**Camera quadcopter with an all-round obstacle sensor**

**Who and why**
- Hobby film-makers and small property and survey firms, who fly close to trees and walls.
- An electronics chain sells it under its own label. It reopens the price every year and charges returns to us, so we want few different parts and easy swaps by the owner.
- Middle price: cost matters, but not ahead of flight time and picture.
- 20,000 a year.

**Flight**
- 0.41 h in the air per charge.
- 14.8 V nominal and 188 W mean draw, for which our chargers and test benches are set up.
- Bursts of lift of at least twice the weight.
- At most 1.6 kg ready to fly.
- At most 550 × 550 mm with propellers turning, and 260 mm high.

**Seeing**
- Obstacle ranging all round, 50 times a second, out to 6 m.
- A stabilised 4K camera, aimed from straight down to the horizon, steady while the aircraft tilts up to 30°.
- With the aircraft standing level, the camera clears flat ground by 15 mm at any pitch.
- Control and live picture to 1 km.
- Lights that tell front from rear, seen from below.

**Handling**
- Battery, camera unit, obstacle sensor and propellers come off by hand, without tools.

**Surroundings and standards**
- 0 to 40 °C, dry weather, some dust.
- Battery to pass UN 38.3.

**Must fit**
- Motors on the common M3 pattern, crossed pairs 16 and 19 mm apart.
- microSD cards, 11 × 15 × 1 mm.

**Making**
- We assemble and test in house, with a small machine and prototype shop. Regular suppliers cover plastics, rubber, sheet metal, castings, forgings, machined parts, springs, electronics and finishing.

# The design

**What the brief turns into**

I budget 1.4 kg. That is 13.7 N, or 3.4 N per rotor in hover. The flight needs 188 W × 0.41 h = 77 Wh. The other cases are a burst at full throttle, an obstacle sensor that looks all round 50 times a second, a battery pushed home by hand, and electronics in 40 °C air.

**1. Rotor discs that fit the square**

The motors stand at ±123.75 mm and the propellers are 239 mm across. The discs then span 487 mm, with 8 mm between neighbours.
- *203 mm propellers* would make a smaller aircraft. Ideal hover power goes as 1/diameter, so it rises 18%. With about 180 W going to the rotors, flight falls to some 21 minutes.
- *271 mm propellers* would save power. With the same gap between them they fill the 550 mm to the last millimetre, and each arm grows by 22 mm.

The rear blades pass over the hull, so its roof falls away from 68 mm behind centre. About 5 mm remains.

**2. Motors**

Each propeller needs 0.055 N m at 5,400 rpm in hover, and 0.15 N m at 9,000 rpm for 10 N. A 2210 outrunner of 750 rpm/V gives 0.0127 N m/A, so 14 A makes 0.18 N m. Its lasting rating is 0.12 N m, so full lift is for seconds only.

Two 4 × 9 mm bearings sit 17 mm apart in an aluminium base. The shaft slides through their inner rings and takes retaining compound, so no press force crosses the balls. A clip under the lower bearing carries the lift. The bell ends in an M6 stud, right-hand for the anticlockwise propellers and left-hand for the others, so drag tightens them and a hand undoes them.

**3. A long battery beside a camera**

Four 19.6 Wh pouch cells give 78.4 Wh. Their case is 134 mm long and 58 mm wide. A hatch below would take most of the floor that carries the camera mount and the downward sensor, so the pack slides in from the tail on two rows of rails. A flared tunnel and guide pads with 0.15 mm play a side lead it onto its blade connector.

Two hooks on a sprung latch catch the hull's rear wall. They lie level with the latch's pivot, so a pull on the pack does not open them. The handle springs out when the latch opens.

The pack's middle is 11 mm behind centre and the camera's yaw axis 31 mm ahead. They lie on opposite sides, so their moments partly cancel.

**4. One hull instead of bolted arms**

Tubes and plates need cutting, clamping and wiring on every aircraft. At 20,000 a year, two moulded PC-ABS shells do better. They include the arms, part at the hull's widest line and close with 20 screws from below.

At full lift, 10 N bends the arm with 0.9 N m at its air slots, 90 mm from the motor. The 14 mm² of floor left beside a slot carries 0.9 N m / 33 mm = 27 N, or 2 MPa. The slot's ends may treble that to 6 MPa, still under the 10 MPa or so that PC-ABS bears for millions of cycles. The 1.5 mm wall is therefore set by stiffness and moulding, not strength.

**5. Where the scanner can see**

Fixed sensors with 60° fields would need six lenses, boards and leads. Low on the hull the arms and skids would stand in their view. I use one head on a mast, spinning at 50 turns a second, or 314 rad/s. Its lens is 44 mm above the propeller caps, and the mast stands between the discs, clear of them.

The optics have about 150 g mm of moment about the axis, so at speed they pull outward with 0.00015 × 314² = 15 N. Four ribs hold them, at 4 N each or some 3 MPa against about 60 MPa for polycarbonate, and a 6 × 20 mm steel pin opposite helps to balance them. The drive gives 0.008 N m. With a head inertia of about 0.00002 kg m², it reaches speed in roughly 0.8 s. Power and data cross a contactless coupler, which has nothing to wear at 3,000 rpm. A barb on a press panel locks the mast into the roof.

**6. Keeping the picture still**

Geared servos have backlash, which shows in the picture. I use three direct-drive motors with hollow shafts.

| Axis | Range | Hard stop |
|---|---|---|
| Yaw | ±30° | 35° |
| Roll | ±40° | 45° |
| Pitch | −125° to +45° | −146° and +87° |

I plan on 0.02 N m per motor. The need is estimated at 0.002 to 0.007 N m, but a stator this small may give only 0.006 lasting and 0.011 at peak. The supplier must confirm this before tooling; if the motors fall short, larger ones and new housings are needed.

The arms and housings are die-cast A380, thin and stiff round the motor seats. Seventeen cores of 0.39 mm fill a quarter of the 3.2 mm bores. Four silicone dampers, each rated for a 50 g load, carry the unit. Its weight lies toward the rear pair: my rough sum, 165 g centred 7 mm behind the yaw axis, puts some 55 g on each of those. They need a higher rating before release, and their sag must be tested. If a ball tears or pulls out, the others may follow, so a 1 mm polyester cord ties its base to the plate above. It runs through a lug on each, with a knot at both ends and about 4 mm of slack, which the sag must not use up. The unit slides onto a dock from the front and clicks. A 17 mm side opening takes the memory card.

**7. Heat, radio and wiring**

- Each arm holds its speed controller under a finned sink, over four air slots. Three short leads run on to the motor.
- The video transmitter gives off 2.5 W. At 13 K/W it runs 33 K over the air round it, or 73 °C if the air in the hull stays at 40 °C.
- One aerial runs down a strut on each side. The compass has a strut of its own, away from the battery leads.
- Green lenses under the rear arms and red under the front show which way it points.

**Making**

- *Injection moulding:* shells, battery case, mast, scanner head and covers. PA6-GF30 serves for propellers, skids and handle, and flame-retardant PC-ABS round the cells. Walls need draft and even thickness. One skid tool makes both sides, and one lens tool both colours.
- *Die casting, then drilling and tapping:* the camera's arms and housings. Mostly flat parting faces keep the tools simple.
- *Turning:* motor bases, bells, flux rings, shafts and the scanner's hub and spindle, where bearings and magnets need true diameters.
- *Extrusion:* rubber foot pads, cut to length.
- *Stamping, cold heading and coiling:* vent grille, latch pin and springs.
- *Circuit boards:* seven kinds in FR4, etched and soldered by a supplier.
- *Bought:* stators, magnets, bearings, cells, connectors, camera, radios and dampers.

**Assembly and service**

1. Build the motors. Solder them, the speed controllers, the battery plug and the power board into one loom, and check each motor's sense of turning.
2. Fit lenses, lamp boards, downward sensor, dock and skids to the lower shell.
3. Lay in the loom with its power board held up; add transmitter and bay, screw the power board onto the bay, then add flight controller and satellite module.
4. Close the shells from below.
5. Build the camera unit from the camera outward, threading its bundle through the shafts; knot its cord last.
6. Build the scanner, then close the mast round it.
7. Wire the pack with its cap aside, then weld on the lid.
8. Attach camera unit, mast, propellers and battery by hand.

A failed motor means opening the hull and unsoldering three leads. The welded pack is replaced whole. The pack still swaps by hand. The motor does not, and that stays open: its leads need plugs within the owner's reach, unless the buyer leaves this repair to a workshop.

**Check against the brief**

- 0.41 h: missed in normal use. 78.4 / 188 = 0.417 h empties the pack; with a tenth kept for landing, 0.375 h is left. The cells must grow to 5.8 Ah: 14.8 × 5.8 × 0.9 / 188 = 0.411 h. That adds about 40 g of cells, for 1.49 kg, more hover draw, and a bigger case and hull, whose extra weight is still to be worked out, since the present hull has no room to spare round the pack. The sum holds only if the heavier aircraft still draws no more than 188 W, which the test must show.
- 14.8 V: met, 4 × 3.7 V. 188 W: to be tested; hover takes 4 × 0.055 × 565 = 124 W at the shafts, which leaves 64 W for losses and electronics. That is at 3.5 N a rotor; the larger cells make it 3.65 N and 124 × (3.65 / 3.5)^1.5 = 132 W, which leaves 56 W.
- Twice the weight: met for seconds, 40 / 14.6 = 2.7 with the larger cells.
- 1.6 kg: to be weighed. The budget is 1.4 kg, but my sum of the parts is nearer 1.45 kg, or 1.49 kg with the larger cells but not yet their bigger case and hull.
- 550 mm square: met, 487 mm. 260 mm high: met, 235 mm.
- All round, 50 times a second: met in level flight by the drive's 3,000 rpm. The scan plane tilts with the aircraft; at 30° it is 3 m off level at 6 m. While the scanner stands guard, the flight controller must therefore hold tilt to 10° and speed to 3.5 m/s. The plane is then 1 m off level at 6 m. Braking at 9.81 × tan 10° = 1.7 m/s² takes 3.5² / (2 × 1.7) = 3.6 m; the 0.3 s that I allow for tilting back adds 1.1 m and the blades' reach 0.3 m, which makes 5 m. Whether the beam is tall enough to cover that metre is to be tested; if not, the tilt limit must come down and the speed limit with it, since less tilt brakes less: at 5°, braking from 3.5 m/s would alone take 7.1 m. A strong wind may carry the aircraft along at 10°; how much wind that tilt can hold against must be worked out and stated before release.
- 6 m and 1 km ranges: to be tested.
- 4K: met by the bought module. Camera aim and 30° tilt: ranges met, as pitch needs −120° to +30° and roll ±30°; torque to be tested. At 30° nose-down the front propellers come into a wide picture. The camera must sit further forward and lower, which takes longer skids, or the buyer must say whether such shots may show them.
- 15 mm over the ground: to be tested. It is 18 mm at the worst pitch with roll level, which leaves 3 mm for the dampers' sag; if they sag more, they must be stiffer.
- Lights: met, green under the rear arms and red under the front.
- Removal by hand: met for all four items, by latch, tab, press panel and hand-turned thread.
- Motor pattern and memory card: met, with holes 16 and 19 mm apart and a slot of 11.2 × 1.1 mm.
- 0 to 40 °C: to be tested, once the warming of the hull's air is worked out and set against the transmitter's limit. Dust: to be tested; the hull has open air slots, and a narrow gap is the scanner's only seal. If dust gets in, the slots need mesh and the gap a labyrinth.
- UN 38.3: to be tested.
- 20,000 a year: the processes suit it. Few different parts: missed, with 56 kinds of our own. A bought gimbal would replace 11 of them, at a price to be quoted: does the buyer want it, or may the count stand? Price: not costed; the number of moulds is the risk.

The blade roots also need a spin test.

**Open points**

The model that follows lacks these:
- Larger cells with a hull to hold them: no release without them.
- Fewer kinds of part: waits for the buyer's answer, and the camera unit's tooling waits with it.
- Dampers rated for the rear load.
- A view clear of the front propellers, and plugs on the motor leads: both questions are with the buyer.

design.py (build123d, millimetres) builds the pieces and their assembly, and ends with product, the parts list, where each made piece names the folder of its shop programs. Its other words: bodies: what moves as one, the first standing still; joins: how the copies of a body hold; joints: a tree, each at 0 in the pose drawn; after: joints that move first; holds_by: the pair that keeps a setting, or hand, or load; stops: copies that meet at the end of a range; followers: pushed along until they touch; springs: their two ends; cables: drawn only; order: each copy with the way it comes from, and how far; show: about six seconds of the product at work; comes_out: pulls right out; limbs: a latch, tab or flap that bends as part of its piece; yearly: how many are made in a year; spec: the ratings, loads, sizes and flows of such a product; drives: what moves each axis; tools: tool points with their payload; balances: it walks, flies, swims or balances; tolerances: datums, sizes and fits that matter, by piece. Part 1 of 4:

FILE: design.py
import math
from functools import cache

from build123d import *


# ---------------------------------------------------------------- sizes
# Airframe. Its origin is the middle of the chine, where the two shells meet; the nose is +y.
CHINE_Z = 137
MOTOR_OFFSET = 123.75  # 350 mm across the diagonal
ARM_ANGLE = 40
WALL, RIB, DRAFT = 1.5, 1.1, 1
RIDGE_Z, SHOULDER, CHINE_X, LEDGE = 33, (34, 19), 45, (33.5, -27)
TAIL_Y, TAIL_BEVEL, TAIL_FRAME = -84, 3.2, 4
ROOF_FALL_Y = -68  # from here the roof falls to the tail, 5 mm under the rear blades
RIDGE_END_Y, BROW_Y, CHEEK_Y, NOSE, CHIN_Y = 15, 95, 88, (32, 105), 92  # the nose
KEEL_Y, KEEL_X, KEEL_Z = (-77.5, -22), 27, -46
ARM_HALF = ((-15, 14.3), (-88, 18.7))  # half width on the chine, by distance from the motor
ARM_TOP = ((36, 18.2), (108, 7.3))  # height by x
ARM_BOTTOM = ((-15, -11), (-90, -19.7))
ARM_LEAN_UP, ARM_LEAN_DOWN = 0.18, 0.36
POD_R, POD_TOP_R, POD_TOP, POD_DEPTH, POD_HOLE = 18.8, 16.5, 5.5, 10.5, 28.4
NOTCH_U, NOTCH_RAMP, NOTCH_DEPTH = (-54, -14), 6, 4.2
LENS_U, LENS_SIZE, LENS_PROUD = -39.2, (28, 16), 5.2
PAD_X, PAD_Y = 47.5, (45, 68)  # seats of the skids
GATE_PAD = (0, -28)
ARM_VENT_U, ARM_VENT, ARM_VENT_PITCH, ARM_VENTS = -82, (14, 2), 4.5, 4  # air slots under the speed controller
RAIL_X, RAILS_Y, RAIL_RAMP = 27.4, [(-77.4, -37), (-29, 18), (26, 54)], 8  # leads pass between the rails
AIR_SLOT_W, AIR_SLOT_PITCH, AIR_SLOTS, FLOOR_SLOTS, NOSE_SLOTS = 2, 4.5, 5, (70, 10), (100.4, 4.4)  # y and length in plan; they cool the video transmitter

# Thread-forming screws
PIN_DRAFT = 0.6
PILOT, CLEAR, BOSS, WELL, WELL_BOSS = 1.7, 2.4, 4.2, 4.6, 7
SHELL_SEAM = -2  # the upper shell's bosses stand on the lower shell's here
ARM_SCREWS = [(-20, -9), (-20, 9), (-60, -10.5), (-60, 10.5)]
HULL_SCREWS = [(-38, 0), (38, 0), (-28, 91), (28, 91)]
SKID_SCREWS = [(36.3, 53.3), (36.3, 61.3)]
AERIAL_HOLE, AERIAL_HOLE_D = (41.5, 57.3), 4.5  # passes the aerials' U.FL plugs and the compass's four-way JST SUR plug
MOTOR_SCREWS = [(9.5, 45), (8, 135), (9.5, 225), (8, 315)]  # 19 x 16 mm motor pattern, M3
MOTOR_WEB = 2.5
CLIP_ROOM_D, CLIP_ROOM_DEPTH = 8.8, 1.5  # between the motor's bosses, where the shaft's E-clip turns

# Boards and modules in the airframe
LAMP_U, LAMP_Z, LAMP_BOARD, LAMP_HOLES = -38, 0, (44, 11, 1), [(-19, 0), (19, 0)]
ESC_U, ESC_Z, ESC_BOARD, ESC_HOLES = -87, -7, (42, 22, 1.6), [(18, -8), (18, 8)]
SINK_PAD_U, SINK_PAD, SINK_U, SINK, SINK_FINS = 10, (10, 19, 2), 7.5, (16, 20, 12), 7  # over the speed controller's switches
ESC_RIB_U, ESC_LAMP_PORT, LAMP_PORT = -95, (-5.4, -7.3), (-11, 0)
ESC_FEED, ESC_PHASES = [(-18, y) for y in (3.9, 0, -3.9)], [(18.4, y) for y in (-3.6, 0, 3.6)]  # plus, throttle, minus; the motor's leads
POWER_BATTERY, POWER_FEED, POWER_FEED_PITCH = [(8, 14), (-8, 14)], (21.3, 20), 3.6  # plus, minus; where each arm's leads leave
POWER_PORTS = {"receiver": (-14, 24.3), "satellite": (0, 24.3), "video": (14, 24.3), "gimbal": (19, 0), "ribbon": (0, -23), "battery data": (-20.2, 0)}
FLIGHT_PORTS, GBOARD_PORTS, HEAD_PORT = {"ribbon": (0, 14), "sensor": (0, -15.3)}, {"dock": (0, -12.5), "yaw": (-11, -5), "bundle": (0, 9.5)}, (0, -6)
PACK_CELL_WIRES, PACK_STRIPS, PACK_PORTS = [(17, -10.5), (-9.5, -10.5)], [(8, 8.8), (-8, 8.8)], {"cells": (1, -10.8), "data": (0, 10.8)}  # plus, minus
MOTOR_WIRE_HOLE, BATTERY_WIRE_HOLE = 1.6, 3
POWER_Y, POWER_Z, POWER_BOARD, POWER_HOLES = 9, 16.5, (48, 56, 1.6), [(-20.5, -8), (20.5, -8), (-20.5, 8), (20.5, 8)]
FLIGHT_Y, FLIGHT_CASE, FLIGHT_PAD = -48, (36, 42, 7.4), 1.5
FLIGHT_WEB, FLIGHT_LID_Z, FLIGHT_NOTCH_X = 1.2, FLIGHT_CASE[2] + 0.2, 9  # the lid stands clear of the rim, so its screws clamp the board
FLIGHT_Z, FLIGHT_BOARD, FLIGHT_HOLES = 3, (32, 38, 1), [(-13.4, -16.4), (13.4, -16.4), (-13.4, 16.4), (12.4, 16.4)]
GNSS_Y, GNSS = 54, (25, 25, 7)
VIDEO_Y, VIDEO_Z, VIDEO, VIDEO_HOLES = 85, -17, (42, 16, 5), [(-18, -3), (18, -3)]
VIDEO_PAD, VIDEO_SINK, VIDEO_FINS = (28, 14, 1), (14, 28, 15), 9
RECEIVER, RECEIVER_Y, RECEIVER_Z = (26, 13, 3.5), 20, -1  # on the bay's left wall, away from the transmitter's heat
SONAR_Y, SONAR_Z, SONAR_HOLES = -53, -37, [(-13, 8), (13, 8)]
SONAR_EYES = [(-7, -12, 10), (7, -12, 10), (0, 10, 8)]
BAY_X, BAY_Y, BAY_TOP, BAY_FOOT_Z, BAY_FOOT = 31, (-74, 68), 13, -16, (35.5, 43)
BAY_FLARE, GUIDES_Y, GUIDE_PLAY = (1.2, 4), (-58, 48), 0.15  # the bay's mouth, and the pads that centre the pack
PLUG_Y, PLUG_FOOT_Z, PLUG_X, PLUG_ROWS = 57, -16, 18, (4.3, 15)
PLUG_HOLES = [(x, y) for y in PLUG_ROWS for x in (-PLUG_X, PLUG_X)]

# Battery
PACK_X, PACK_Y, PACK_Z, PACK_WALL = 29, (-78, 56), (-23, 11), 1.2
PACK_MID, PACK_NOSE = sum(PACK_Z) / 2, 2  # the nose's chamfer
CELL, CELL_Y, TAB_X = (54, 118, 7.2), -12, 12
SWELL_PAD, SWELL_PAD_X = (12, 110, 2.8), 20  # foam over the cells leaves them a tenth to swell
THERMISTOR, THERMISTOR_Y = (4, 25, 0.5), -50  # on the top cell
SOCKET, BLADES_X, FUNNEL = (24, 8, 9), (-8, -4, 0, 4, 8), 0.6
CAP_DEPTH, CAP_GAP, CAP_BOTTOM, CAP_CORNER, CAP_BEVEL, CAP_CHIN = 11, 0.5, -48, 7, 1, 2.6
GRILLE_Z, GRILLE_T, GRILLE_HOLE, GRILLE_PITCH = 14.2, 0.4, 1, 1.6
GAUGE_BARS, GAUGE_BAR_W = [(6.2, 23), (2.5, 17.5), (-1.2, 12)], 1.2
BUTTON_TOP, BUTTON_HALF, BUTTON_TIP = -3.9, 4.3, -9.4
BUTTON_Z, BUTTON_TRAVEL = -6, 0.7
SWITCH, SWITCH_TOP = (6.2, 6.2, 2.6), 4  # the button holds the 4.3 mm switch 0.3 down, of its 1 mm travel
RECESS_TOP, RECESS_BOTTOM, RECESS_DEPTH = (22.3, -23.5), (15.5, -39.3), 5.6
HANDLE_W, HANDLE_T = 3.6, 4.2
PIVOT_Z, PIVOT_DEPTH, PIVOT_D, PIVOT_BORE, PIVOT_LENGTH, PIVOT_KNURL = -26.6, 2.9, 1.96, 2, 55, (2.1, 7)
HOOK_X, HOOK_W, HOOK_Z, HOOK_ROOT_Z, LATCH_SWING = 9, 7, PIVOT_Z, -28.5, 9  # level with the pivot, so a pull does not open it
KEEPER_T, KEEPER_TOP = 2.5, HOOK_Z - 0.3  # the keel's rear wall, which the hooks catch
LATCH_SPRING_AT, LATCH_SPRING = (-HOOK_X, -32), (3.6, 0.5, 7.5)  # outside, wire, fitted length: 5 to 7 N at the thumb
# A beam in the floor of the recess keeps the handle folded, until the latch's wedge bends it aside
BEAM_X, BEAM_Y, BEAM_Z, BEAM_SWING = (-4, 12), (-34.3, -33.1), (2.7, 5.3), 5
HANDLE_HOOK_X, HANDLE_BARB, WEDGE_X, WEDGE_ANGLE = (-4, -1), 0.7, (-0.5, 2), 25
COIL_X, COIL_R, COIL_WIRE, COIL_PITCH, COIL_TURNS, COIL_TOE = 13.05, 1.25, 0.3, 0.33, 8, 2.4  # the handle's torsion spring
PACK_BOARD, PACK_BOARD_Z, PACK_BOARD_DEPTH, PACK_HOLES = (50, 29, 1.6), -6, 7, [(-21, 11), (21, 11)]

# Skid, from the floor: height, inner x, outer x, near y, far y, bevel of the outer corners
STRUT = [(110, 31, 47.5, 46, 67, 1.2), (92, 44.1, 61.1, 50, 67.5, 1.2), (86, 48.5, 61.8, 51, 67, 3.2),
         (82, 51.4, 63.1, 52.5, 66.5, 1.2), (14, 76, 86.5, 68, 80, 1.2)]
RUNNER_Z, RUNNER_TILT, SKID_WALL, SKID_TOP = 3.2, 8, 2, 2.5
KNEE_WEB_Z, ANKLE_WEB_Z = 84, 30
LEAD_NOTCH_X, LEAD_NOTCH_Y, LEAD_NOTCH_W = 54.5, 60, 4  # the aerials' and the compass's leads are laid into it, through the knee's web
FOOT_Y, FOOT_LENGTH, FOOT_W = 59, 34, 8

# Rotor motor, a 2210 outrunner; its origin is its seat, on the chine
BASE_D, BASE_T, STATOR_SHOULDER_D, TUBE_D, TUBE_TOP = 26, 4.5, 13, 11, 21
BEARING_D, BEARING_W, BEARING_RING, SHAFT_D, SEAT_D, TUBE_BORE = 9, 4, 5.6, 4, 8.99, 7.6  # 684 bearings with MC5 play, in N7 seats
LOW_BEARING_Z, SHIM_T, CLIP_T, GROOVE_D = 0, 0.5, 0.6, 3.2  # DIN 6799 clip
BASE_VENT_R, BASE_VENT_W = 9.5, 5
STATOR_D, STATOR_Z, STATOR_H, STATOR_TOOTH = 22.2, 8, 10, 2
CAN_D, CAN_BORE, CAN_Z, CAN_H = 27, 24.8, 6, 14.5
BELL_SPIGOT, BELL_SPIGOT_D, BELL_BORE, BELL_CEILING, BELL_TOP, BELL_TOP_D = 1.5, CAN_BORE + 0.05, 23, 21.5, 25, 21
BELL_HUB_D, BELL_HUB_TOP, STUD_D, STUD_RELIEF, STUD_TOP = 9, 28, 6, (4.6, 1.6), 36.7  # M6 propeller thread
BELL_WINDOWS, WINDOW_R, WINDOW_PATH, WINDOW_FLOOR = 6, 2, [(7.2, 0), (15.5, -3.2), (15.5, 3.2)], 21.3
SHAFT_Z, SHAFT_TOP, JOURNAL_D, BELL_SHAFT_BORE = -2.2, 25.5, 3.98, 3.96  # the journals slide through the bearings, with no force on the balls

# Propeller, 9.4 x 5 inches: radius, leading edge and its height, trailing edge and its height, thickness
BLADE = [(5.5, 3.6, 31.2, -3.6, 28.3, 3), (24.5, 7.6, 36.3, -14.4, 25.1, 2.3), (43.5, 8.5, 36.1, -14.9, 25.6, 2), (62.5, 7.6, 34.7, -12.7, 27.4, 1.7),
         (81.5, 6.4, 33.8, -10.1, 29.1, 1.5), (100.5, 4.9, 33.4, -7.4, 30.5, 1.3), (119.5, 3.4, 33.1, -4.6, 31.6, 1.1)]
BLADE_EDGE, BLADE_ANGLE = 0.6, 52  # blunt edges
HUB_D, HUB_Z, HUB_TOP, HUB_SPIGOT_D, HUB_SPIGOT_TOP, HUB_BORE = 14.4, 26.2, 33.5, 12, 36, 6.6
INSERT_D, INSERT_H, INSERT_FLATS, INSERT_WAIST = 7.6, 7, 9, (1.5, 4.5)  # moulded in: its hexagon takes torque and thrust
COLLAR_D, COLLAR_TOP, HUB_CAP_D, HUB_CAP_TOP = 15.4, 37.8, 11.6, 41.6

# Mast; its origin is on the ridge of the roof: height, radius, y of its back, half width of its back
MAST_Z = CHINE_Z + RIDGE_Z
MAST = [(-13, 12.05, -73, 10.2), (-9, 12.1, -67.4, 10.4), (-5.5, 12.15, -62.4, 10.55), (-2, 12.2, -57.5, 10.7), (7, 12.8, -46, 11.4), (15, 13.9, -37, 12.4),
        (22, 16, -30, 13.7), (28, 18.9, -25, 15), (33.5, 22.5, -21.4, 16.2), (39.5, 27.8, -18.6, 17.5)]
MAST_TOP, MAST_TOP_R, MAST_HOLE, SPIGOT_Y, SPIGOT_Z = 39, 25, 21.5, -12, -11
CRUSH_D, CRUSH, CRUSH_ANGLES, CRUSH_Y = 1.6, 0.04, (12, 60), -9  # ribs in the roof's socket that grip the spigot
MAST_SCREWS, MAST_SCREW_Y = [(-14.4, 25.1, 0), (14.4, 25.1, 0), (-9.2, 4, 0.8), (9.2, 4, 0.8)], 2.4  # x, z, y of the boss
MAST_SEAM, MAST_SEAM_Z = (0.9, 0.6, 0.3), (-2, 33.5)  # the lines beside its back: from the edge, wide, deep
MAST_RIB_X, MAST_FLATTEN = 6.5, 0.25  # the front's arc is a little flat, for draft at the seam
CATCH_HALF, CATCH_TOP, CATCH_TIP, CATCH_SCREW_Z, CATCH_SEAT_Y = 4.2, 23, 2.4, 26.5, -19.5
CATCH_ROOT_T, CATCH_WEB, CATCH_HOLE_Y, CATCH_HOLE_HALF, CATCH_BARB, CATCH_BARB_Z = 2, 2.4, (-21, -14.6), 1.6, 1.3, -2
MAST_PLUG, MAST_PLUG_Z = (14, 6, 7), -10
# Scanner drive
HUB_FLANGE_D, HUB_FLANGE_Z, HUB_FLANGE_T, HUB_TUBE_TOP, HUB_KEY_W = 23, 21, 2, 34, 3
SCAN_STATOR_Z, SCAN_STATOR_H, SCAN_ROTOR_Z = 29.4, 3.4, 28.6
SPINDLE_END, SPINDLE_BORE, SPINDLE_FLANGE_D, SPINDLE_FLANGE_Z, SPINDLE_NECK_D, SPINDLE_TOP = 14.5, 2, 24, (34.5, 36.5), 20, 41
SPINDLE_PILOT_D, SPINDLE_FLAT, SPINDLE_FLAT_TOP = 6, 1.7, 19.3  # the flat clocks the encoder disc
SPINDLE_SCREW_R, SPINDLE_SCREW_ANGLES = 6.3, (90, 220, 320)  # uneven, so the head fits one way only
CODE_DISC_Z, CODE_DISC_D, COUPLER_D, COUPLER_Z, COUPLER_H = 17.6, 17, 14, 11.5, 2.5
CODE_SLOTS = 16  # the one under the lens is left out: that gap is the scanner's zero
CODE_SLOT_DEPTH, CODE_SLOT_W = 2.4, 1.2  # open to the rim, where the switch's beam crosses the disc

# Scanner head; its origin is in its widest plane
HEAD_Z = 223
HEAD_R, HEAD_END_R, HEAD_HALF, HEAD_FLAT, HEAD_WALL = 32.4, 28, 12, 21, 1.4
BEZEL_HALF, BEZEL_END_HALF = 23.6, 18.4
EYE_D, EYE_BARREL_D, EMITTER_D, EMITTERS = 19.4, 14, 7.6, (15.8, 4.4)
HEAD_BOARD, HEAD_BOARD_Y, HEAD_BOARD_HOLES = (44, 19.6, 1), -9, [(-9.4, 7), (9.4, -7)]
OPTICS_STOP_X, OPTICS_STOP_T, OPTICS_STOP_H, OPTICS_LEAD_IN = 14.5, 1.2, 2.4, 0.4
HEAD_SCREWS = [(-22, 2), (22, 2), (0, 24)]
SIDE_LAMP_HALF, SIDE_LAMP_H, SIDE_LAMP_GAP = (13, 9), 4.5, 0.1
EYE_BARREL_H, EMITTER_H, LIGHT_SEAL_H = 7.5, 9.7, 5  # a foam ring seals the barrel to the board, and the collimators reach down to their LEDs
WEIGHT_Y, WEIGHT = 16.4, (6, 20)  # balances the optics and their board

# Gimbal; its origin is where the three axes cross
GIMBAL_Y, GIMBAL_Z = 31, 42
BELLY = CHINE_Z + LEDGE[1] - GIMBAL_Z
GM_D, GM_H, GM_SCREW_R, GM_CABLE_D, GM_BORE = 18, 11, 6.3, 4, 3.2  # gimbal motor, 3 x M2 at each end, and its hollow shaft
M2_CLEAR, SEAT_DEPTH, PADDLE_T, PADDLE_D = 2.4, 0.6, 2.6, 21
YAW_FACE, ROLL_FACE, PITCH_FACE = 37, -29, -13.4  # the rotors' faces
ROLL_BOX_Y, ROLL_BOX_DEPTH, ROLL_BOX_HALF, ROLL_BOX_TOP, ROLL_BOX_TIP = -34, 8, 11.2, 24.5, (-9.4, 5.6)
NECK_HALF, NECK_T, NECK_SCREWS, NECK_TAPS = 4.2, 2.6, (27.5, 33.5), (6, 4.6)
ROLL_CAP_D, ROLL_CAP_H, ROLL_CAP_HOLLOW, ROLL_COVER_SCREW = 19.6, 3.2, (17.4, 2), (5, 18)
PITCH_BOX_X, PITCH_BOX_DEPTH, PITCH_BOX_R, PITCH_BOX_REAR = -28.4, 12.8, 11.2, (-8.4, 12.8)
ROLL_BAR_HALF, ROLL_BAR_END, ROLL_BAR_SCREWS = 6.2, -22.5, [(-19, -2), (-19, 3.4)]
CAMERA_X, CAMERA_HALF, CAMERA_Y, CAMERA_BACK_T, CAMERA_WALL = (-11.6, 26.6), 16.5, (-13, 17), 2.6, 1.6
CAMERA_MID = sum(CAMERA_X) / 2
CAMERA_FACE_R = 21  # beyond it the front corners are bevelled, to swing under the yaw motor's screws
CAMERA_SCREWS = [(x, z) for x in (-15.3, 15.3) for z in (-12.7, 12.7)]
MODULE_SCREWS, MODULE_Y, LENS_D, LENS_RING_D, LENS_Y = [(0, -11), (0, 11)], 9, 14, 18, 22
SIDE_DOOR_D, YAW_BAR_T, GROMMET = 17, 4.6, (6, 0.4, 2, 3.3)  # the grommet's flange, its thickness, shank and bore
# Hard stops past the ranges, which keep the cables from being wound up
YAW_STOP_R, YAW_STOP_D, YAW_STOP_SWING = 12.6, 4.4, 33
ROLL_STOP_R, ROLL_STOP_D, ROLL_STOP_REACH = 11.4, 3.6, 1.5
PITCH_STOP_R, PITCH_STOP_ANGLE, PITCH_STOP_D, PITCH_STOP_X = 14.2, 25, 3.6, -17.5
# The gimbal's base, dampers and quick mount
GBASE_Z, GBASE, GBASE_FLOOR = YAW_FACE + GM_H, (40, 40, 9), 2
GBOARD_Z, GBOARD, GBOARD_HOLES = 4.5, (35, 35, 1), [(-14.5, -14.5), (14.5, 14.5)]
DAMPERS, DAMPER_NECK, DAMPER_FLANGE, EYE_T = [(x, y) for x in (-24.5, 24.5) for y in (-22, 22)], 6, 9, 1.7
CORD_X, CORD_D, CORD_HOLE, CORD_KNOT, CORD_BOW = 23, 1, 1.8, (3.2, 2), 4.4  # the cord catches the camera unit if the dampers fail; its bow is its slack
SEAT_Z, DOCK_Z, DOCK, DOCK_FLANGE = 60.5, 62.4, (31, 40), 3
DOCK_SCREWS, CONTACT, CONTACT_Y = [(x, y) for x in (-11, 11) for y in (-15, 15)], (14, 8), -9
TAB_HALF, TAB_ROOT, BARB_HALF, BARB_Y, BARB_H = 8, 3, 5, (14, 18.2), 1.8
TAB_STEP, TAB_DROP, TAB_END = (24, 30), 6.5, 38  # its end steps down, which leaves a finger 12 mm under the belly
HOOKS_Y, HOOK_HALF, LEAD_IN = (-8, 8), 4, (0.9, 2.4)

FACING = Location((0, 0, 0), (90, 0, 0))  # for pieces drawn as seen from the tail: their z points to the rear
SIDEWAYS = Plane.YZ.location  # for pieces drawn as seen from the right
UNDER = Location((0, 0, 0), (180, 0, 0))
CORNERS = [(-1, -1), (1, -1), (1, 1), (-1, 1)]  # rear left, rear right, front right, front left
ARMS = [Location((sx * MOTOR_OFFSET, sy * MOTOR_OFFSET, 0), (0, 0, (90 - sx * (90 - ARM_ANGLE)) * sy)) for sx, sy in CORNERS]


# ---------------------------------------------------------------- helpers
def tan(degrees):
    return math.tan(math.radians(degrees))


def polar(r, degrees):
    return r * math.cos(math.radians(degrees)), r * math.sin(math.radians(degrees))


def between(pair, x):
    """The value at x on the straight line through two points."""
    (x0, y0), (x1, y1) = pair
    return y0 + (y1 - y0) * (x - x0) / (x1 - x0)


def block(xs, ys, zs):
    (x0, x1), (y0, y1), (z0, z1) = sorted(xs), sorted(ys), sorted(zs)
    return Solid.make_box(x1 - x0, y1 - y0, z1 - z0, Plane((x0, y0, z0)))


def post(d, z0, z1, at=(0, 0), draft=0.0):
    """A round post or hole, d across at z0, which narrows toward z1 by its draft."""
    plane, h = Plane((*at, z0), x_dir=(1, 0, 0), z_dir=(0, 0, z1 - z0)), abs(z1 - z0)
    return Solid.make_cone(d / 2, d / 2 - h * tan(draft), h, plane) if draft else Solid.make_cylinder(d / 2, h, plane)


def screw_y(d, y0, y1, at, draft=0.0):
    """The same along y, at (x, z)."""
    return Plane.XZ * post(d, -y0, -y1, at, draft)


def ring(d, bore, height):
    with BuildPart() as part:
        with BuildSketch():
            Circle(d / 2)
            Circle(bore / 2, mode=Mode.SUBTRACT)
        extrude(amount=height)
    return part.part


def fin(xs, ys, z0, z1, draft=0.5):
    """A rib, pad or slot with these sizes at z0, which narrows toward z1 by its draft."""
    (x0, x1), (y0, y1), lean = sorted(xs), sorted(ys), abs(z1 - z0) * tan(draft)
    rim = lambda z, k: Wire.make_polygon([(x0 + k, y0 + k, z), (x1 - k, y0 + k, z), (x1 - k, y1 - k, z), (x0 + k, y1 - k, z)])
    return Solid.make_loft([rim(z0, 0), rim(z1, lean)], ruled=True)


def lofted(sketch_at, inset, z0, z1, draft):
    """A drafted body between two sizes of one sketch."""
    ends = [(z0, inset), (z1, inset + abs(z1 - z0) * tan(draft))]
    return Solid.make_loft([Pos(0, 0, z) * sketch_at(k).face().outer_wire() for z, k in ends], ruled=True)


def outline(points, plane=Plane.XY):
    return plane * Face(Wire.make_polygon([(*p, 0) for p in points]))


def both_sides(half):
    """A symmetric outline from its right half, listed from the top down."""
    return [*[(-x, y) for x, y in half if x], *half[::-1]]


def prism(points, plane, start, end):
    return Solid.extrude(outline(points, plane.offset(start)), plane.z_dir * (end - start))


def section(points):
    """Half a section, as (radius, z), to revolve about Z."""
    return outline(points, Plane.XZ)


def faceted(facets, inside, wall=0.0):
    """The convex body round the point inside, bounded by planes of three points each; with wall, the room in it."""
    body = Solid.make_box(500, 500, 500, Plane((-250, -250, -250)))
    for p, q, r in facets:
        normal = (Vector(q) - Vector(p)).cross(Vector(r) - Vector(p)).normalized()
        normal *= math.copysign(1, normal.dot(Vector(p) - Vector(inside)))
        body = body.split(Plane(Vector(p) - normal * wall, z_dir=normal), Keep.BOTTOM)
    return body


def across(a, b):
    """The facet through two (y, z) points that runs along x."""
    return (0, *a), (0, *b), (1, *a)


def along(a, b):
    """The facet through two (x, z) points that runs along y."""
    return (a[0], 0, a[1]), (b[0], 0, b[1]), (a[0], 1, a[1])


def paired(facets):
    return [*facets, *[[(-x, y, z) for x, y, z in facet] for facet in facets]]


def four_ways(solid):
    other = solid.mirror(Plane.YZ)
    return [solid, other, solid.mirror(Plane.XZ), other.mirror(Plane.XZ)]


def on_arms(points):
    """Places in the airframe of (u, v) points on every arm; u runs outward from the motor's axis."""
    return [tuple((arm * Pos(*p)).position)[:2] for arm in ARMS for p in points]


def shifted(points, dx, dy):
    return [(x + dx, y + dy) for x, y in points]


def quartered(points):
    return [(sx * x, sy * y) for sx, sy in CORNERS for x, y in points]


def motor_holes(turn=0):
    return [polar(GM_SCREW_R, turn + 120 * k) for k in range(3)]


# ---------------------------------------------------------------- airframe
SIDES = [((0, RIDGE_Z), SHOULDER), (SHOULDER, (CHINE_X, 0)), ((CHINE_X, 0), LEDGE)]
LENS_TILT = math.degrees(math.atan(between(ARM_BOTTOM, 1) - between(ARM_BOTTOM, 0)))
LENS_SEAT = Location((LENS_U, 0, between(ARM_BOTTOM, LENS_U) + NOTCH_DEPTH), (0, -LENS_TILT, 0))
SHELL_SCREWS = on_arms(ARM_SCREWS) + HULL_SCREWS


def inset_side(side, inset):
    (x0, z0), (x1, z1) = side
    k = inset / math.hypot(x1 - x0, z1 - z0)
    return [(x + (z1 - z0) * k, z - (x1 - x0) * k) for x, z in side]


def tail_outline(inset, bottom):
    """The shield outline of the tail, as (x, z), drawn in by inset and carried down to bottom."""
    roof, upper, lower = (inset_side(side, inset) for side in SIDES)

    def meet(a, b):
        x = (between(b, 0) - between(a, 0)) / (between(a, 1) - between(a, 0) - between(b, 1) + between(b, 0))
        return x, between(a, x)

    return both_sides([(0, between(roof, 0)), meet(roof, upper), meet(upper, lower), (between([p[::-1] for p in lower], bottom), bottom)])


@cache
def fuselage(wall=0.0):
    end_y, lean = TAIL_Y - TAIL_BEVEL, 30 * tan(DRAFT)
    bevels = [((a[0], TAIL_Y, a[1]), (b[0], TAIL_Y, b[1]), (c[0], end_y, c[1])) for a, b in SIDES for c in inset_side((a, b), TAIL_BEVEL)[:1]]
    (ridge, eave), fallen = SIDES[0], inset_side(SIDES[0], TAIL_BEVEL - 0.2)[0]
    bevels.append(((ridge[0], ROOF_FALL_Y, ridge[1]), (eave[0], ROOF_FALL_Y, eave[1]), (fallen[0], end_y, fallen[1])))
    cheek = (CHINE_X, CHEEK_Y, 0), (*NOSE, 0)
    cheeks = [(*cheek, (SHOULDER[0], BROW_Y - 2, SHOULDER[1])), (*cheek, (LEDGE[0], CHEEK_Y - 8, LEDGE[1]))]
    ends = [across((end_y, 0), (end_y + lean, z)) for z in (-30, 30)]
    nose = [across((RIDGE_END_Y, RIDGE_Z), (BROW_Y, SHOULDER[1])), across((NOSE[1], 0), (BROW_Y + 2, SHOULDER[1])), across((NOSE[1], 0), (CHIN_Y + 5, LEDGE[1]))]
    return faceted([*paired([*(along(*side) for side in SIDES), *bevels, *cheeks]), *ends, *nose, along((0, LEDGE[1]), LEDGE)], (0, 0, 0), wall)


@cache
def arm_body(wall=0.0):
    """The front right arm with its lamp notch."""
    placed = lambda facet: [(ARMS[2] * Pos(*p)).position for p in facet]
    (u0, v0), (u1, v1) = ARM_HALF
    sides = [((u0, s * v0, 0), (u1, s * v1, 0), (u0, s * (v0 - 10 * lean), z)) for s in (-1, 1) for lean, z in ((ARM_LEAN_UP, 10), (ARM_LEAN_DOWN, -10))]
    tip = [along((9, 0), (-7, between(ARM_BOTTOM, -7))), along((9, 0), (-7, 6))]
    facets = [*map(placed, [*sides, *tip, along(*ARM_BOTTOM)]), along(*ARM_TOP), along((24, 0), (24, 1))]
    (a, b), low = NOTCH_U, lambda u, up=0: (u, between(ARM_BOTTOM, u) + up)
    notch = [along(low(a, NOTCH_DEPTH), low(b, NOTCH_DEPTH)), along(low(a, NOTCH_DEPTH), low(a - NOTCH_RAMP)), along(low(b, NOTCH_DEPTH), low(b + NOTCH_RAMP))]
    return faceted(facets, (80, 87, 0), wall) - faceted(map(placed, notch), (ARMS[2] * Pos(LENS_U, 0, -30)).position, -wall)


@cache
def pod(wall=0.0):
    ball = (POD_R**2 + POD_DEPTH**2) / (2 * POD_DEPTH)
    centre, rim = ball - POD_DEPTH, math.sqrt((ball - wall) ** 2 - (ball - POD_DEPTH) ** 2)
    low = polar(ball - wall, -60)
    with BuildPart() as part:
        with BuildSketch(Plane.XZ):
            with BuildLine():
                ThreePointArc((0, wall - POD_DEPTH), (low[0], centre + low[1]), (rim, 0))
                RadiusArc((rim, 0), (POD_TOP_R - wall * 0.6, POD_TOP - wall), -12)
                Polyline((POD_TOP_R - wall * 0.6, POD_TOP - wall), (0, POD_TOP - wall), (0, wall - POD_DEPTH))
            make_face()
        revolve(axis=Axis.Z)
    return part.part.solid()


@cache
def keel(wall=0.0):
    """The belly behind the battery cap, for the downward camera and sonar."""
    (y0, y1), top, taper = KEEL_Y, LEDGE[1], (LEDGE[1] - KEEL_Z) * (CHINE_X - LEDGE[0]) / -LEDGE[1]
    facets = [*paired([along((KEEL_X, top), (KEEL_X - taper, KEEL_Z))]), across((y0, top), (y0 + 1.1, KEEL_Z)), across((y1, top), (y1 - 9, KEEL_Z))]
    return faceted([*facets, along((0, KEEL_Z), (1, KEEL_Z)), along((0, top + 5), (1, top + 5))], (0, -50, -35), wall)


@cache
def skid_seat(wall=0.0):
    z, (y0, y1) = LEDGE[1], PAD_Y
    facets = [along((0, z), (1, z)), along((0, -11), (1, -11)), along((28, 0), (28, 1)), along((PAD_X, z), (PAD_X + 1, z + 16))]
    return faceted([*facets, across((y0, z), (y0 - 1, z + 16)), across((y1, z), (y1 + 1, z + 16))], (40, 55, -20), wall)


@cache
def skin(wall=0.0):
    """The whole airframe as one solid; with wall, the room inside it."""
    with BuildPart() as part:
        add(fuselage(wall))
        add([*four_ways(arm_body(wall)), *four_ways(skid_seat(wall)), keel(wall)])
        add([arm * pod(wall) for arm in ARMS])
    return part.part.solid()


def tail_opening():
    return prism(tail_outline(TAIL_FRAME, -60), Plane.XZ, -KEEL_Y[0] + 0.01, 100)


def mast_socket(grow=0.0):
    """The D-shaped socket in the roof."""
    r, back = MAST[0][1] + 0.3 + grow, SPIGOT_Y - 0.25 - grow
    with BuildPart() as part:
        with BuildSketch(Plane.XY.offset(RIDGE_Z + SPIGOT_Z)):
            with BuildLine():
                ThreePointArc((r, 0), (0, r), (-r, 0))
                Polyline((-r, 0), (-r, back), (r, back), (r, 0))
            make_face()
        extrude(amount=14, taper=-0.6)
    return part.part


def crush_ribs():
    """Round ribs with a pointed top, which follow the spigot's taper."""
    (low, r_low, *_), (high, r_high, *_) = MAST[:2]
    r, foot, stand = mast_row(SPIGOT_Z)[1], RIDGE_Z + SPIGOT_Z, CRUSH_D / 2 - CRUSH
    taper = math.degrees(math.atan((r_high - r_low) / (high - low)))
    front = [polar(r - MAST_FLATTEN * math.sin(math.radians(angle)) + stand, angle) for angle in CRUSH_ANGLES]
    places = [*[(p, taper) for p in front], ((r + CRUSH_Y * tan(1.1) + stand, CRUSH_Y), taper), ((r - 1.1, SPIGOT_Y - stand + 0.02), 0.5)]
    ribs = []
    for (x, y), draft in places:
        top = between(SIDES[0], x) - 1.6
        for place in ((x, y), (-x, y)):
            ribs += [post(CRUSH_D, foot, top, place, draft), post(CRUSH_D - 2 * (top - foot) * tan(draft), top, top + 1.2, place, 22)]
    return ribs


def air_slots(y, length):
    with BuildSketch() as sketch:
        with Locations((0, y)), GridLocations(AIR_SLOT_PITCH, 0, AIR_SLOTS, 1):
            SlotOverall(length, AIR_SLOT_W, rotation=90)
    return sketch.sketch


def make_upper_shell():
    with BuildPart() as part:
        add(skin())
        split(bisect_by=Plane.XY, keep=Keep.TOP)
        add(post(5.4, RIDGE_Z, RIDGE_Z - 1.4, GATE_PAD, -DRAFT))  # under the mast
        add(skin(WALL), mode=Mode.SUBTRACT)
        with BuildPart():  # screw bosses and the skirt of the mast socket
            add([post(BOSS, SHELL_SEAM, RIDGE_Z, p, -0.5) for p in SHELL_SCREWS])
            add(mast_socket(WALL))
            add(skin(WALL / 2), mode=Mode.INTERSECT)
        add([post(PILOT, SHELL_SEAM, SHELL_SEAM + (5.8 if k < 16 and k % 4 < 2 else 11), p, PIN_DRAFT) for k, p in enumerate(SHELL_SCREWS)], mode=Mode.SUBTRACT)
        add([tail_opening(), mast_socket()], mode=Mode.SUBTRACT)
        add(crush_ribs())
        extrude(air_slots(*NOSE_SLOTS), amount=SHOULDER[1], mode=Mode.SUBTRACT)
        add([post(POD_HOLE, 10, 1, p, DRAFT) for p in on_arms([(0, 0)])], mode=Mode.SUBTRACT)
        add(fin((-CATCH_HOLE_HALF, CATCH_HOLE_HALF), CATCH_HOLE_Y, RIDGE_Z + 1, RIDGE_Z - 3), mode=Mode.SUBTRACT)
    return part.part


def lower_shell_wells():
    """Screw wells and pilot holes that open to the outside."""
    motor = on_arms([polar(*s) for s in MOTOR_SCREWS])
    return [*[post(WELL, SHELL_SEAM - WALL, -30, p, -PIN_DRAFT) for p in SHELL_SCREWS], *[post(6, -MOTOR_WEB, -14, p, -PIN_DRAFT) for p in motor],
            *[post(2.1, LEDGE[1] - 0.5, LEDGE[1] + 6.5, p, PIN_DRAFT) for p in quartered(SKID_SCREWS)]]


def make_lower_shell():
    motor, pilots = on_arms([polar(*s) for s in MOTOR_SCREWS]), on_arms(ARM_SCREWS[-1:])  # one boss on each arm locates the upper shell
    stands = [(on_arms(shifted(LAMP_HOLES, LAMP_U, 0)), LAMP_Z), (on_arms(shifted(ESC_HOLES, ESC_U, 0)), ESC_Z), (quartered([BAY_FOOT]), BAY_FOOT_Z),
              (shifted(PLUG_HOLES, 0, PLUG_Y), PLUG_FOOT_Z), (shifted(VIDEO_HOLES, 0, VIDEO_Y), VIDEO_Z), (shifted(SONAR_HOLES, 0, SONAR_Y), SONAR_Z)]
    back, face, notch = KEEL_Y[0], KEEL_Y[0] + KEEPER_T, HOOK_X + HOOK_W / 2 + 1.5
    keeper = [(back, KEEPER_TOP), (face, KEEPER_TOP), (face, KEEPER_TOP - 2), (face + 1.1, KEEL_Z), (back, KEEL_Z)]
    floor, brace_y, brace_z = LEDGE[1] + WALL, PLUG_Y + PLUG_ROWS[0], VIDEO_Z - 0.2
    ramp = Plane((0, RAILS_Y[0][0], floor), z_dir=(0, floor - PACK_Z[0], RAIL_RAMP))
    with BuildPart() as part:
        add(skin())
        split(bisect_by=Plane.XY, keep=Keep.BOTTOM)
        add(skin(WALL), mode=Mode.SUBTRACT)
        with BuildPart():  # bosses, ribs and the battery's rails
            add([post(WELL_BOSS, SHELL_SEAM, -28, p, -PIN_DRAFT) for p in SHELL_SCREWS])
            add([post(WELL_BOSS - 0.4, SHELL_SEAM + 1, SHELL_SEAM, p) for p in pilots])
            add([post(BOSS + 0.3, SHELL_SEAM, SHELL_SEAM + 1, p, -10) for p in pilots], mode=Mode.SUBTRACT)
            add([post(8.2, 0, -12, p, -PIN_DRAFT) for p in motor])
            add([post(BOSS, z, max(z - 22, KEEL_Z), p, -0.5) for points, z in stands for p in points])
            add([post(5, LEDGE[1] + 7.7, LEDGE[1], p, -0.5) for p in quartered(SKID_SCREWS)])
            add([fin((x - RIB / 2, x + RIB / 2), ys, PACK_Z[0] - 0.05, LEDGE[1], -0.5).split(ramp, Keep.BOTTOM) for x in (-RAIL_X, RAIL_X) for ys in RAILS_Y])
            add([fin((x - RIB / 2, x + RIB / 2), (brace_y, NOSE[1]), brace_z, LEDGE[1], -0.5) for x in (-PLUG_X, PLUG_X)])  # they brace the battery's plug against the nose
            add(fin((-SKID_SCREWS[1][0], SKID_SCREWS[1][0]), (brace_y - RIB / 2, brace_y + RIB / 2), brace_z - 2.4, LEDGE[1], -0.5))
            add([arm * fin((ESC_RIB_U - RIB / 2, ESC_RIB_U + RIB / 2), (-20, 20), ESC_Z, -28, -0.5) for arm in ARMS])
            add(prism(keeper, Plane.YZ, -KEEL_X, KEEL_X))
            add(skin(WALL / 2), mode=Mode.INTERSECT)
        add(lower_shell_wells(), mode=Mode.SUBTRACT)
        add([arm * post(CLIP_ROOM_D, -CLIP_ROOM_DEPTH, 0, draft=-DRAFT) for arm in ARMS], mode=Mode.SUBTRACT)
        add([post(PILOT, z, z - 5.6, p, PIN_DRAFT) for points, z in stands for p in points], mode=Mode.SUBTRACT)
        add([*[post(CLEAR, 0, -5, p) for p in SHELL_SCREWS], *[post(3.4, 1, -4, p) for p in motor]], mode=Mode.SUBTRACT)
        add(tail_opening(), mode=Mode.SUBTRACT)
        add(block((-notch, notch), (back - 1, face + 1), (KEEPER_TOP, -20)), mode=Mode.SUBTRACT)
        with BuildSketch(*[Plane(arm * Pos(LENS_U, 0, -2)) for arm in ARMS]):
            RectangleRounded(LENS_SIZE[0] + 0.8, LENS_SIZE[1] + 0.4, 2)
        extrude(amount=-12, mode=Mode.SUBTRACT)
        with BuildSketch(*[Plane(arm * Pos(ARM_VENT_U, 0, -14)) for arm in ARMS]), GridLocations(ARM_VENT_PITCH, 0, ARM_VENTS, 1):
            SlotOverall(*ARM_VENT, rotation=90)
        extrude(amount=-8, mode=Mode.SUBTRACT)
        with BuildSketch(Plane.XY.offset(KEEL_Z)):  # eyes of the downward sensors
            for x, y, d in SONAR_EYES:
                with Locations((x, SONAR_Y + y)):
                    Circle(d / 2 + 0.4)
        extrude(amount=WALL, mode=Mode.SUBTRACT)
        with BuildSketch(Plane.XY.offset(LEDGE[1])):  # dock screws, the gimbal's lead, the aerials' leads, air slots
            with Locations(*shifted(DOCK_SCREWS, 0, GIMBAL_Y)):
                Circle(CLEAR / 2)
            with Locations((0, GIMBAL_Y + CONTACT_Y)):
                SlotOverall(10, 4)
            with Locations(*quartered([AERIAL_HOLE])):
                Circle(AERIAL_HOLE_D / 2)
            add(air_slots(*FLOOR_SLOTS))
        extrude(amount=WALL, mode=Mode.SUBTRACT)
        extrude(air_slots(*NOSE_SLOTS), amount=LEDGE[1], mode=Mode.SUBTRACT)
    return part.part


def make_arm_lens():
    (length, width), thin = LENS_SIZE, 1.1
    with BuildPart() as part:
        with BuildSketch(Plane.XY.offset(WALL)):
            RectangleRounded(length + 2.4, width + 2.6, 2.6)
        extrude(amount=thin)
        with BuildSketch(Plane.XY.offset(WALL)):
            RectangleRounded(length, width, 2)
        extrude(amount=-WALL - LENS_PROUD, taper=10)
        with BuildSketch(Plane.XY.offset(WALL + thin)):
            RectangleRounded(length - 2, width - 2, 1.4)
        extrude(amount=-WALL - LENS_PROUD, taper=10, mode=Mode.SUBTRACT)
    return part.part


def bay_body(wall=0.0):
    (y0, y1), lean = BAY_Y, (BAY_TOP - BAY_FOOT_Z) * tan(DRAFT)
    half = [(BAY_X - wall, BAY_TOP - wall), (BAY_X + lean - wall, BAY_FOOT_Z - wall)]
    return prism(both_sides(half), Plane.XZ, -y1 - 2 * wall, -y0 + 2 * wall)


def bay_mouth(wall=0.0):
    """The flared rear end; with wall, the room in it."""
    (flare, length), y0, high = BAY_FLARE, BAY_Y[0] - 0.1, BAY_TOP - BAY_FOOT_Z
    rim = lambda y, k: Wire.make_polygon([(x, y, z) for x, z in both_sides([(BAY_X - wall + k, BAY_TOP - wall), (BAY_X - wall + k + high * tan(DRAFT), BAY_FOOT_Z - wall)])])
    return Solid.make_loft([rim(y0, flare), rim(y0 + length, 0)], ruled=True)


def bay_guides():
    """Pads with a long ramp, from the ceiling to below the pack's seam."""
    wall, low, top = BAY_X - 0.7, PACK_MID - 4, BAY_TOP - 0.7
    rim = lambda s, y, z, k: Wire.make_polygon([(s * x, v, z) for x, v in ((wall, y - 10 - 8 * k), (PACK_X + GUIDE_PLAY - k, y - 1), (PACK_X + GUIDE_PLAY - k, y + 1), (wall, y + 3 + 2 * k))])
    return [Solid.make_loft([rim(s, y, z, (z - PACK_MID) * tan(0.6)) for z in (low, top)], ruled=True) for s in (-1, 1) for y in GUIDES_Y]


def make_battery_bay():
    """Guides the battery and carries the boards."""
    (y0, y1), (foot_x, foot_y) = BAY_Y, BAY_FOOT
    with BuildPart() as part:
        add([bay_body(), bay_mouth()])
        add(fin((-40, 40), (y0 - 0.01, y1 + 0.01), BAY_FOOT_Z, BAY_TOP, 3), mode=Mode.INTERSECT)
        with BuildSketch(Plane.XY.offset(BAY_FOOT_Z)):
            with Locations(*quartered([(foot_x - 2, foot_y)])):
                RectangleRounded(10, 6.4, 2.5)
        extrude(amount=WALL)
        add([post(BOSS, POWER_Z, BAY_TOP - 0.5, p, -0.5) for p in shifted(POWER_HOLES, 0, POWER_Y)])
        add([bay_body(WALL - 0.1), bay_mouth(WALL - 0.1)], mode=Mode.SUBTRACT)
        add(bay_guides())
        add([post(PILOT, POWER_Z, BAY_TOP - 2, p, PIN_DRAFT) for p in shifted(POWER_HOLES, 0, POWER_Y)], mode=Mode.SUBTRACT)
        add([post(CLEAR + 0.2, BAY_FOOT_Z, BAY_FOOT_Z + WALL, p) for p in quartered([BAY_FOOT])], mode=Mode.SUBTRACT)
        with BuildSketch(Plane.XY.offset(BAY_TOP)):
            with Locations((0, POWER_Y)):
                RectangleRounded(30, 40, 4)
            with Locations((-22, GNSS_Y + 6), (22, GNSS_Y + 6)):
                SlotOverall(11, 7, rotation=90)
        extrude(amount=-WALL, mode=Mode.SUBTRACT)
    return part.part


def strut_rim(row, wall=0.0):
    """A level section of a strut; with wall, of the channel in it, which is open to the inside."""
    z, x0, x1, y0, y1, bevel = row
    x0, x1, y0, y1 = x0 - 1.5 * wall, x1 - 1.2 * wall, y0 + wall, y1 - wall
    lean = (x1 - x0) * tan(2)
    return Wire.make_polygon([(x0, y0, z), (x1 - bevel, y0 + lean, z), (x1, y0 + lean + bevel, z), (x1, y1 - lean - bevel, z), (x1 - bevel, y1 - lean, z), (x0, y1, z)])


def strut_row(z):
    a, b = next(((a, b) for a, b in zip(STRUT, STRUT[1:]) if z >= b[0]), STRUT[-2:])
    return (z, *(between(((a[0], p), (b[0], q)), z) for p, q in zip(a[1:], b[1:])))


def skid_body(wall=0.0):
    """Both struts and the runner; with wall, the channels in them."""
    top, foot, reach = STRUT[0], STRUT[-1], STRUT[-1][4] - 4
    strut = Solid.make_loft([strut_rim(row, wall) for row in (*STRUT[:-1], strut_row(0))], ruled=True)
    runner = Solid.extrude(Face(Wire.make_polygon([(x, -reach, z) for z, k in ((foot[0] + 1, 1), (0, -1)) for x in (strut_row(z)[1] - 1.5 * wall, strut_row(z)[2] - 1.2 * wall)[::k]])), (0, 2 * reach, 0))
    runner = runner.split(Plane((foot[1], 0, foot[0] - wall), z_dir=(tan(2), 0, 1)), Keep.BOTTOM)
    body = runner.fuse(strut, strut.mirror(Plane.XZ)).clean()
    if wall:
        body = body.split(Plane((SKID_SCREWS[0][0], 0, top[0] - SKID_TOP * wall / SKID_WALL), z_dir=(tan(0.6), 0, 1)), Keep.BOTTOM)
    return body.split(Plane((strut_row(RUNNER_Z)[1], 0, RUNNER_Z + wall), z_dir=(-tan(RUNNER_TILT), 0, 1)), Keep.TOP)


def lead_notches():
    """One in the knee's web of each strut, round at its end and open to the inside."""
    mouth = strut_row(KNEE_WEB_Z)[1] - LEAD_NOTCH_W
    with BuildPart() as part:
        with BuildSketch(Plane((LEAD_NOTCH_X, LEAD_NOTCH_Y, KNEE_WEB_Z))):
            x, y = polar(LEAD_NOTCH_W / 2, 90 - DRAFT)
            run = LEAD_NOTCH_X + x - mouth
            with BuildLine():
                Polyline((x, y), (x - run, y + run * tan(DRAFT)), (x - run, -y - run * tan(DRAFT)), (x, -y))
                ThreePointArc((x, -y), (LEAD_NOTCH_W / 2, 0), (x, y))
            make_face()
        extrude(amount=SKID_WALL, both=True)
    return [part.part, part.part.mirror(Plane.XZ)]


def make_skid():
    """Two struts and a runner of channel section."""
    knee, ankle = (Plane.YZ * fin((-90, 90), (z - 0.6, z + 0.6), strut_row(z)[1], 100, -1) for z in (KNEE_WEB_Z, ANKLE_WEB_Z))
    webs = [knee.cut(*lead_notches()), ankle]
    toe = strut_row(RUNNER_Z)[1]
    with BuildPart() as part:
        add(skid_body())
        add(skid_body(SKID_WALL).cut(*webs), mode=Mode.SUBTRACT)
        add(block((toe, toe + 1.8), (-3.5, 3.5), (RUNNER_Z, RUNNER_Z + 0.6)))  # flat for the gate
        with BuildSketch(Plane.XY.offset(STRUT[0][0])):
            for (x, y), d in ((SKID_SCREWS[0], 3), (SKID_SCREWS[1], 3), (AERIAL_HOLE, AERIAL_HOLE_D)):
                with Locations((x, y), (x, -y)):
                    Circle(d / 2)
        extrude(amount=-SKID_TOP - 0.3, mode=Mode.SUBTRACT)
    return part.part


def foot_profile():
    """The pad's section round the runner's lower flange, as (x, z) from that flange's edge."""
    rise, lean = tan(RUNNER_TILT), (STRUT[-1][1] - STRUT[-2][1]) / (STRUT[-2][0] - STRUT[-1][0])
    lip, edge = SKID_WALL + 0.05, -lean * SKID_WALL - 0.05
    return [(1.6, -RUNNER_Z), (FOOT_W - 1.4, -RUNNER_Z), (FOOT_W, -1.4), (FOOT_W, FOOT_W * rise), (0, 0), (edge, lip + edge * rise), (4, lip + 4 * rise),
            (4, lip + 1.2 + 4 * rise), (edge - 1.5, lip + 1), (-1.1, -0.8)]


def make_foot_pad():
    with BuildPart() as part:
        with BuildSketch(Plane.XZ):
            add(outline(foot_profile()))
        extrude(amount=FOOT_LENGTH / 2, both=True)
    return part.part


# ---------------------------------------------------------------- rotors
UPPER_BEARING_Z = TUBE_TOP - BEARING_W
CLIP_Z = LOW_BEARING_Z - SHIM_T - CLIP_T
EDGE = 0.3  # lead-in on turned edges


def bearing_tube(z0, low_seat, top):
    """The inside of a tube with a 684 bearing at each end, from the top down."""
    r, bore, upper = SEAT_D / 2, TUBE_BORE / 2, top - BEARING_W
    return [(r + EDGE, top), (r, top - EDGE), (r, upper), (bore, upper), (bore, low_seat), (r, low_seat), (r, z0 + EDGE), (r + EDGE, z0)]


def make_motor_base():
    r, tube = BASE_D / 2, TUBE_D / 2 - 0.015
    with BuildPart() as part:
        revolve(section([(r - EDGE, 0), (r, EDGE), (r, BASE_T), (STATOR_SHOULDER_D / 2, BASE_T), (STATOR_SHOULDER_D / 2, STATOR_Z), (tube, STATOR_Z), (tube, TUBE_TOP - EDGE),
                         (tube - EDGE, TUBE_TOP), *bearing_tube(0, LOW_BEARING_Z + BEARING_W, TUBE_TOP)]), Axis.Z)
        with BuildSketch():
            with Locations(*[polar(*s) for s in MOTOR_SCREWS]):
                Circle(1.5)  # M3
            with PolarLocations(BASE_VENT_R + 4, 4):
                SlotCenterToCenter(8, BASE_VENT_W)
        extrude(amount=BASE_T, mode=Mode.SUBTRACT)
    return part.part

def make_motor_bell():
    r, spigot, can_top = CAN_D / 2, BELL_SPIGOT_D / 2, CAN_Z + CAN_H
    low, stud, (relief_d, relief_h) = can_top - BELL_SPIGOT, STUD_D / 2, STUD_RELIEF
    with BuildPart() as part:
        revolve(section([(0, SHAFT_TOP + 0.6), (BELL_SHAFT_BORE / 2, SHAFT_TOP + 0.6), (BELL_SHAFT_BORE / 2, BELL_CEILING), (BELL_BORE / 2, BELL_CEILING), (BELL_BORE / 2, low), (spigot - EDGE, low),
                         (spigot, low + EDGE), (spigot, can_top), (r, can_top), (r, can_top + 2), (BELL_TOP_D / 2, BELL_TOP), (BELL_HUB_D / 2, BELL_TOP), (BELL_HUB_D / 2, BELL_HUB_TOP),
                         (relief_d / 2, BELL_HUB_TOP), (relief_d / 2, BELL_HUB_TOP + relief_h), (stud, BELL_HUB_TOP + relief_h), (stud, STUD_TOP - 0.7), (stud - 0.7, STUD_TOP), (0, STUD_TOP)]), Axis.Z)
        with BuildSketch(mode=Mode.PRIVATE) as window:
            Polygon(*WINDOW_PATH, align=None)
            offset(amount=WINDOW_R)
        with BuildSketch(Plane.XY.offset(WINDOW_FLOOR)):
            with PolarLocations(0, BELL_WINDOWS):
                add(window.sketch)
        extrude(amount=BELL_TOP - WINDOW_FLOOR, mode=Mode.SUBTRACT)
    return part.part


def make_flux_ring():
    with BuildPart() as part:
        with BuildSketch():
            Circle(CAN_D / 2)
            Circle(CAN_BORE / 2, mode=Mode.SUBTRACT)
        extrude(amount=CAN_H)
    return part.part


def make_motor_shaft():
    r, groove = JOURNAL_D / 2, (CLIP_Z - 0.05, CLIP_Z + CLIP_T)
    with BuildPart() as part:
        revolve(section([(0, SHAFT_Z), (r - EDGE, SHAFT_Z), (r, SHAFT_Z + EDGE), (r, groove[0]), (GROOVE_D / 2, groove[0]), (GROOVE_D / 2, groove[1]), (r, groove[1]),
                         (r, SHAFT_TOP - EDGE), (r - EDGE, SHAFT_TOP), (0, SHAFT_TOP)]), Axis.Z)
    return part.part


def wound_stator(d, bore, height, slots, tooth, overhang):
    """A laminated star with a coil on each tooth."""
    root, tip = bore / 2 + 1.2, d / 2 - 0.8
    coil_w = 2 * (root + 0.5) * tan(180 / slots) - 0.3
    with BuildPart() as part:
        with BuildSketch():
            Circle(d / 2)
            Circle(tip, mode=Mode.SUBTRACT)
            with PolarLocations(d / 2, slots, 180 / slots):
                Rectangle(3, 1.2, mode=Mode.SUBTRACT)
            with PolarLocations((root + tip) / 2, slots):
                Rectangle(tip - root + 0.8, tooth)
            Circle(root)
            Circle(bore / 2, mode=Mode.SUBTRACT)
        extrude(amount=height)
        with BuildSketch(Plane.XY.offset(-overhang)):
            with PolarLocations((root + tip) / 2 + 0.1, slots):
                Trapezoid(coil_w + 1.2, tip - root - 0.8, 80, rotation=90)
        extrude(amount=height + 2 * overhang)
    return part.part


def make_motor_stator():
    return wound_stator(STATOR_D, TUBE_D + 0.02, STATOR_H, 12, STATOR_TOOTH, 1.6)


def magnet_ring(d, bore, height, poles=14):
    with BuildPart() as part:
        with BuildSketch():
            Circle(d / 2)
            Circle(bore / 2, mode=Mode.SUBTRACT)
            with PolarLocations(bore / 2, poles):
                Rectangle(d - bore - 0.8, 0.9, mode=Mode.SUBTRACT)
        extrude(amount=height)
    return part.part


def make_motor_magnets():
    """Fourteen arc magnets in their spacer cage."""
    return magnet_ring(CAN_BORE - 0.06, STATOR_D + 0.6, STATOR_H + 1.5)


def camber_point(row):
    """The control point of a section's camber line, which is arched by 4% of the chord."""
    _, lead, lead_z, trail, trail_z, _ = row
    return lead * 0.6 + trail * 0.4, lead_z * 0.6 + trail_z * 0.4 + 0.08 * (lead - trail)


def blade_section(row):
    r, lead, lead_z, trail, trail_z, thick = row
    (mid, mid_z), half = camber_point(row), BLADE_EDGE / 2
    top, bottom = ([(r, trail, trail_z + s * half), (r, mid, mid_z + s * (thick - half)), (r, lead, lead_z + s * half)] for s in (1, -1))
    return Wire([Edge.make_bezier(*top), Edge.make_line(top[2], bottom[2]), Edge.make_bezier(*bottom[::-1]), Edge.make_line(bottom[0], top[0])])


def make_propeller_ccw():
    blade = Solid.make_loft([blade_section(row) for row in BLADE])
    r, spigot, top, waist = HUB_D / 2, HUB_SPIGOT_D / 2, HUB_SPIGOT_TOP, (HUB_Z + HUB_TOP) / 2
    with BuildPart() as part:
        revolve(section([(0, HUB_Z), (r - 0.15, HUB_Z), (r, waist), (r - 0.15, HUB_TOP), (spigot, HUB_TOP), (spigot, top), (0, top)]), Axis.Z)
        with PolarLocations(0, 2):
            add(blade)
        add([Pos(0, 0, BELL_HUB_TOP) * make_hub_insert(), post(HUB_BORE, HUB_Z, top), post(BELL_HUB_D + 0.5, HUB_Z, BELL_HUB_TOP)], mode=Mode.SUBTRACT)
    return part.part


def make_propeller_cw():
    with BuildPart() as part:
        add(make_propeller_ccw().mirror(Plane.XZ))
    return part.part


def make_hub_cap():
    r, top, bore, shoulder = COLLAR_D / 2, HUB_CAP_D / 2, HUB_SPIGOT_D / 2 + 0.1, HUB_SPIGOT_TOP + 0.3
    with BuildPart() as part:
        revolve(section([(bore, HUB_TOP), (r, HUB_TOP), (r - 0.1, COLLAR_TOP - 0.5), (r - 0.6, COLLAR_TOP), (top + 0.1, COLLAR_TOP), (top, HUB_CAP_TOP - 0.4), (top - 0.4, HUB_CAP_TOP),
                         (0, HUB_CAP_TOP), (0, HUB_CAP_TOP - 1.3), (top - 1.4, HUB_CAP_TOP - 1.3), (top - 1.3, shoulder), (bore, shoulder)]), Axis.Z)
        with BuildSketch(Plane.XY.offset(HUB_TOP)):  # finger grips
            with PolarLocations(r - 0.1, 6):
                RectangleRounded(1.6, 3.2, 0.5)
        extrude(amount=2.8)
    return part.part


# ---------------------------------------------------------------- battery
# Cap, grille, gauge, button, handle and latch are drawn as seen from the tail, with z = 0 in the cap's rim, but the grille's at its own back.
CAP_INSIDE = CAP_DEPTH - WALL
RECESS_FLOOR = CAP_DEPTH - RECESS_DEPTH
PIVOT = CAP_DEPTH - PIVOT_DEPTH
PIVOT_EYE = PIVOT_BORE + 0.2
LATCH_FACE, LATCH_T, LATCH_TOP, LUG_Z = CAP_DEPTH - 0.5, 1.2, -24.4, -33.9
SPRING_FLOOR = LATCH_FACE - LATCH_T - LATCH_SPRING[2]
BOARD_FACE = CAP_DEPTH - PACK_BOARD_DEPTH
PACK_RIB_X = PACK_X - PACK_WALL


def pack_mouth(sign):
    """The drafted rear end of the tray (-1) or lid (1)."""
    return Plane((0, PACK_Y[0], 0), z_dir=(0, 1, -sign * tan(0.6)))
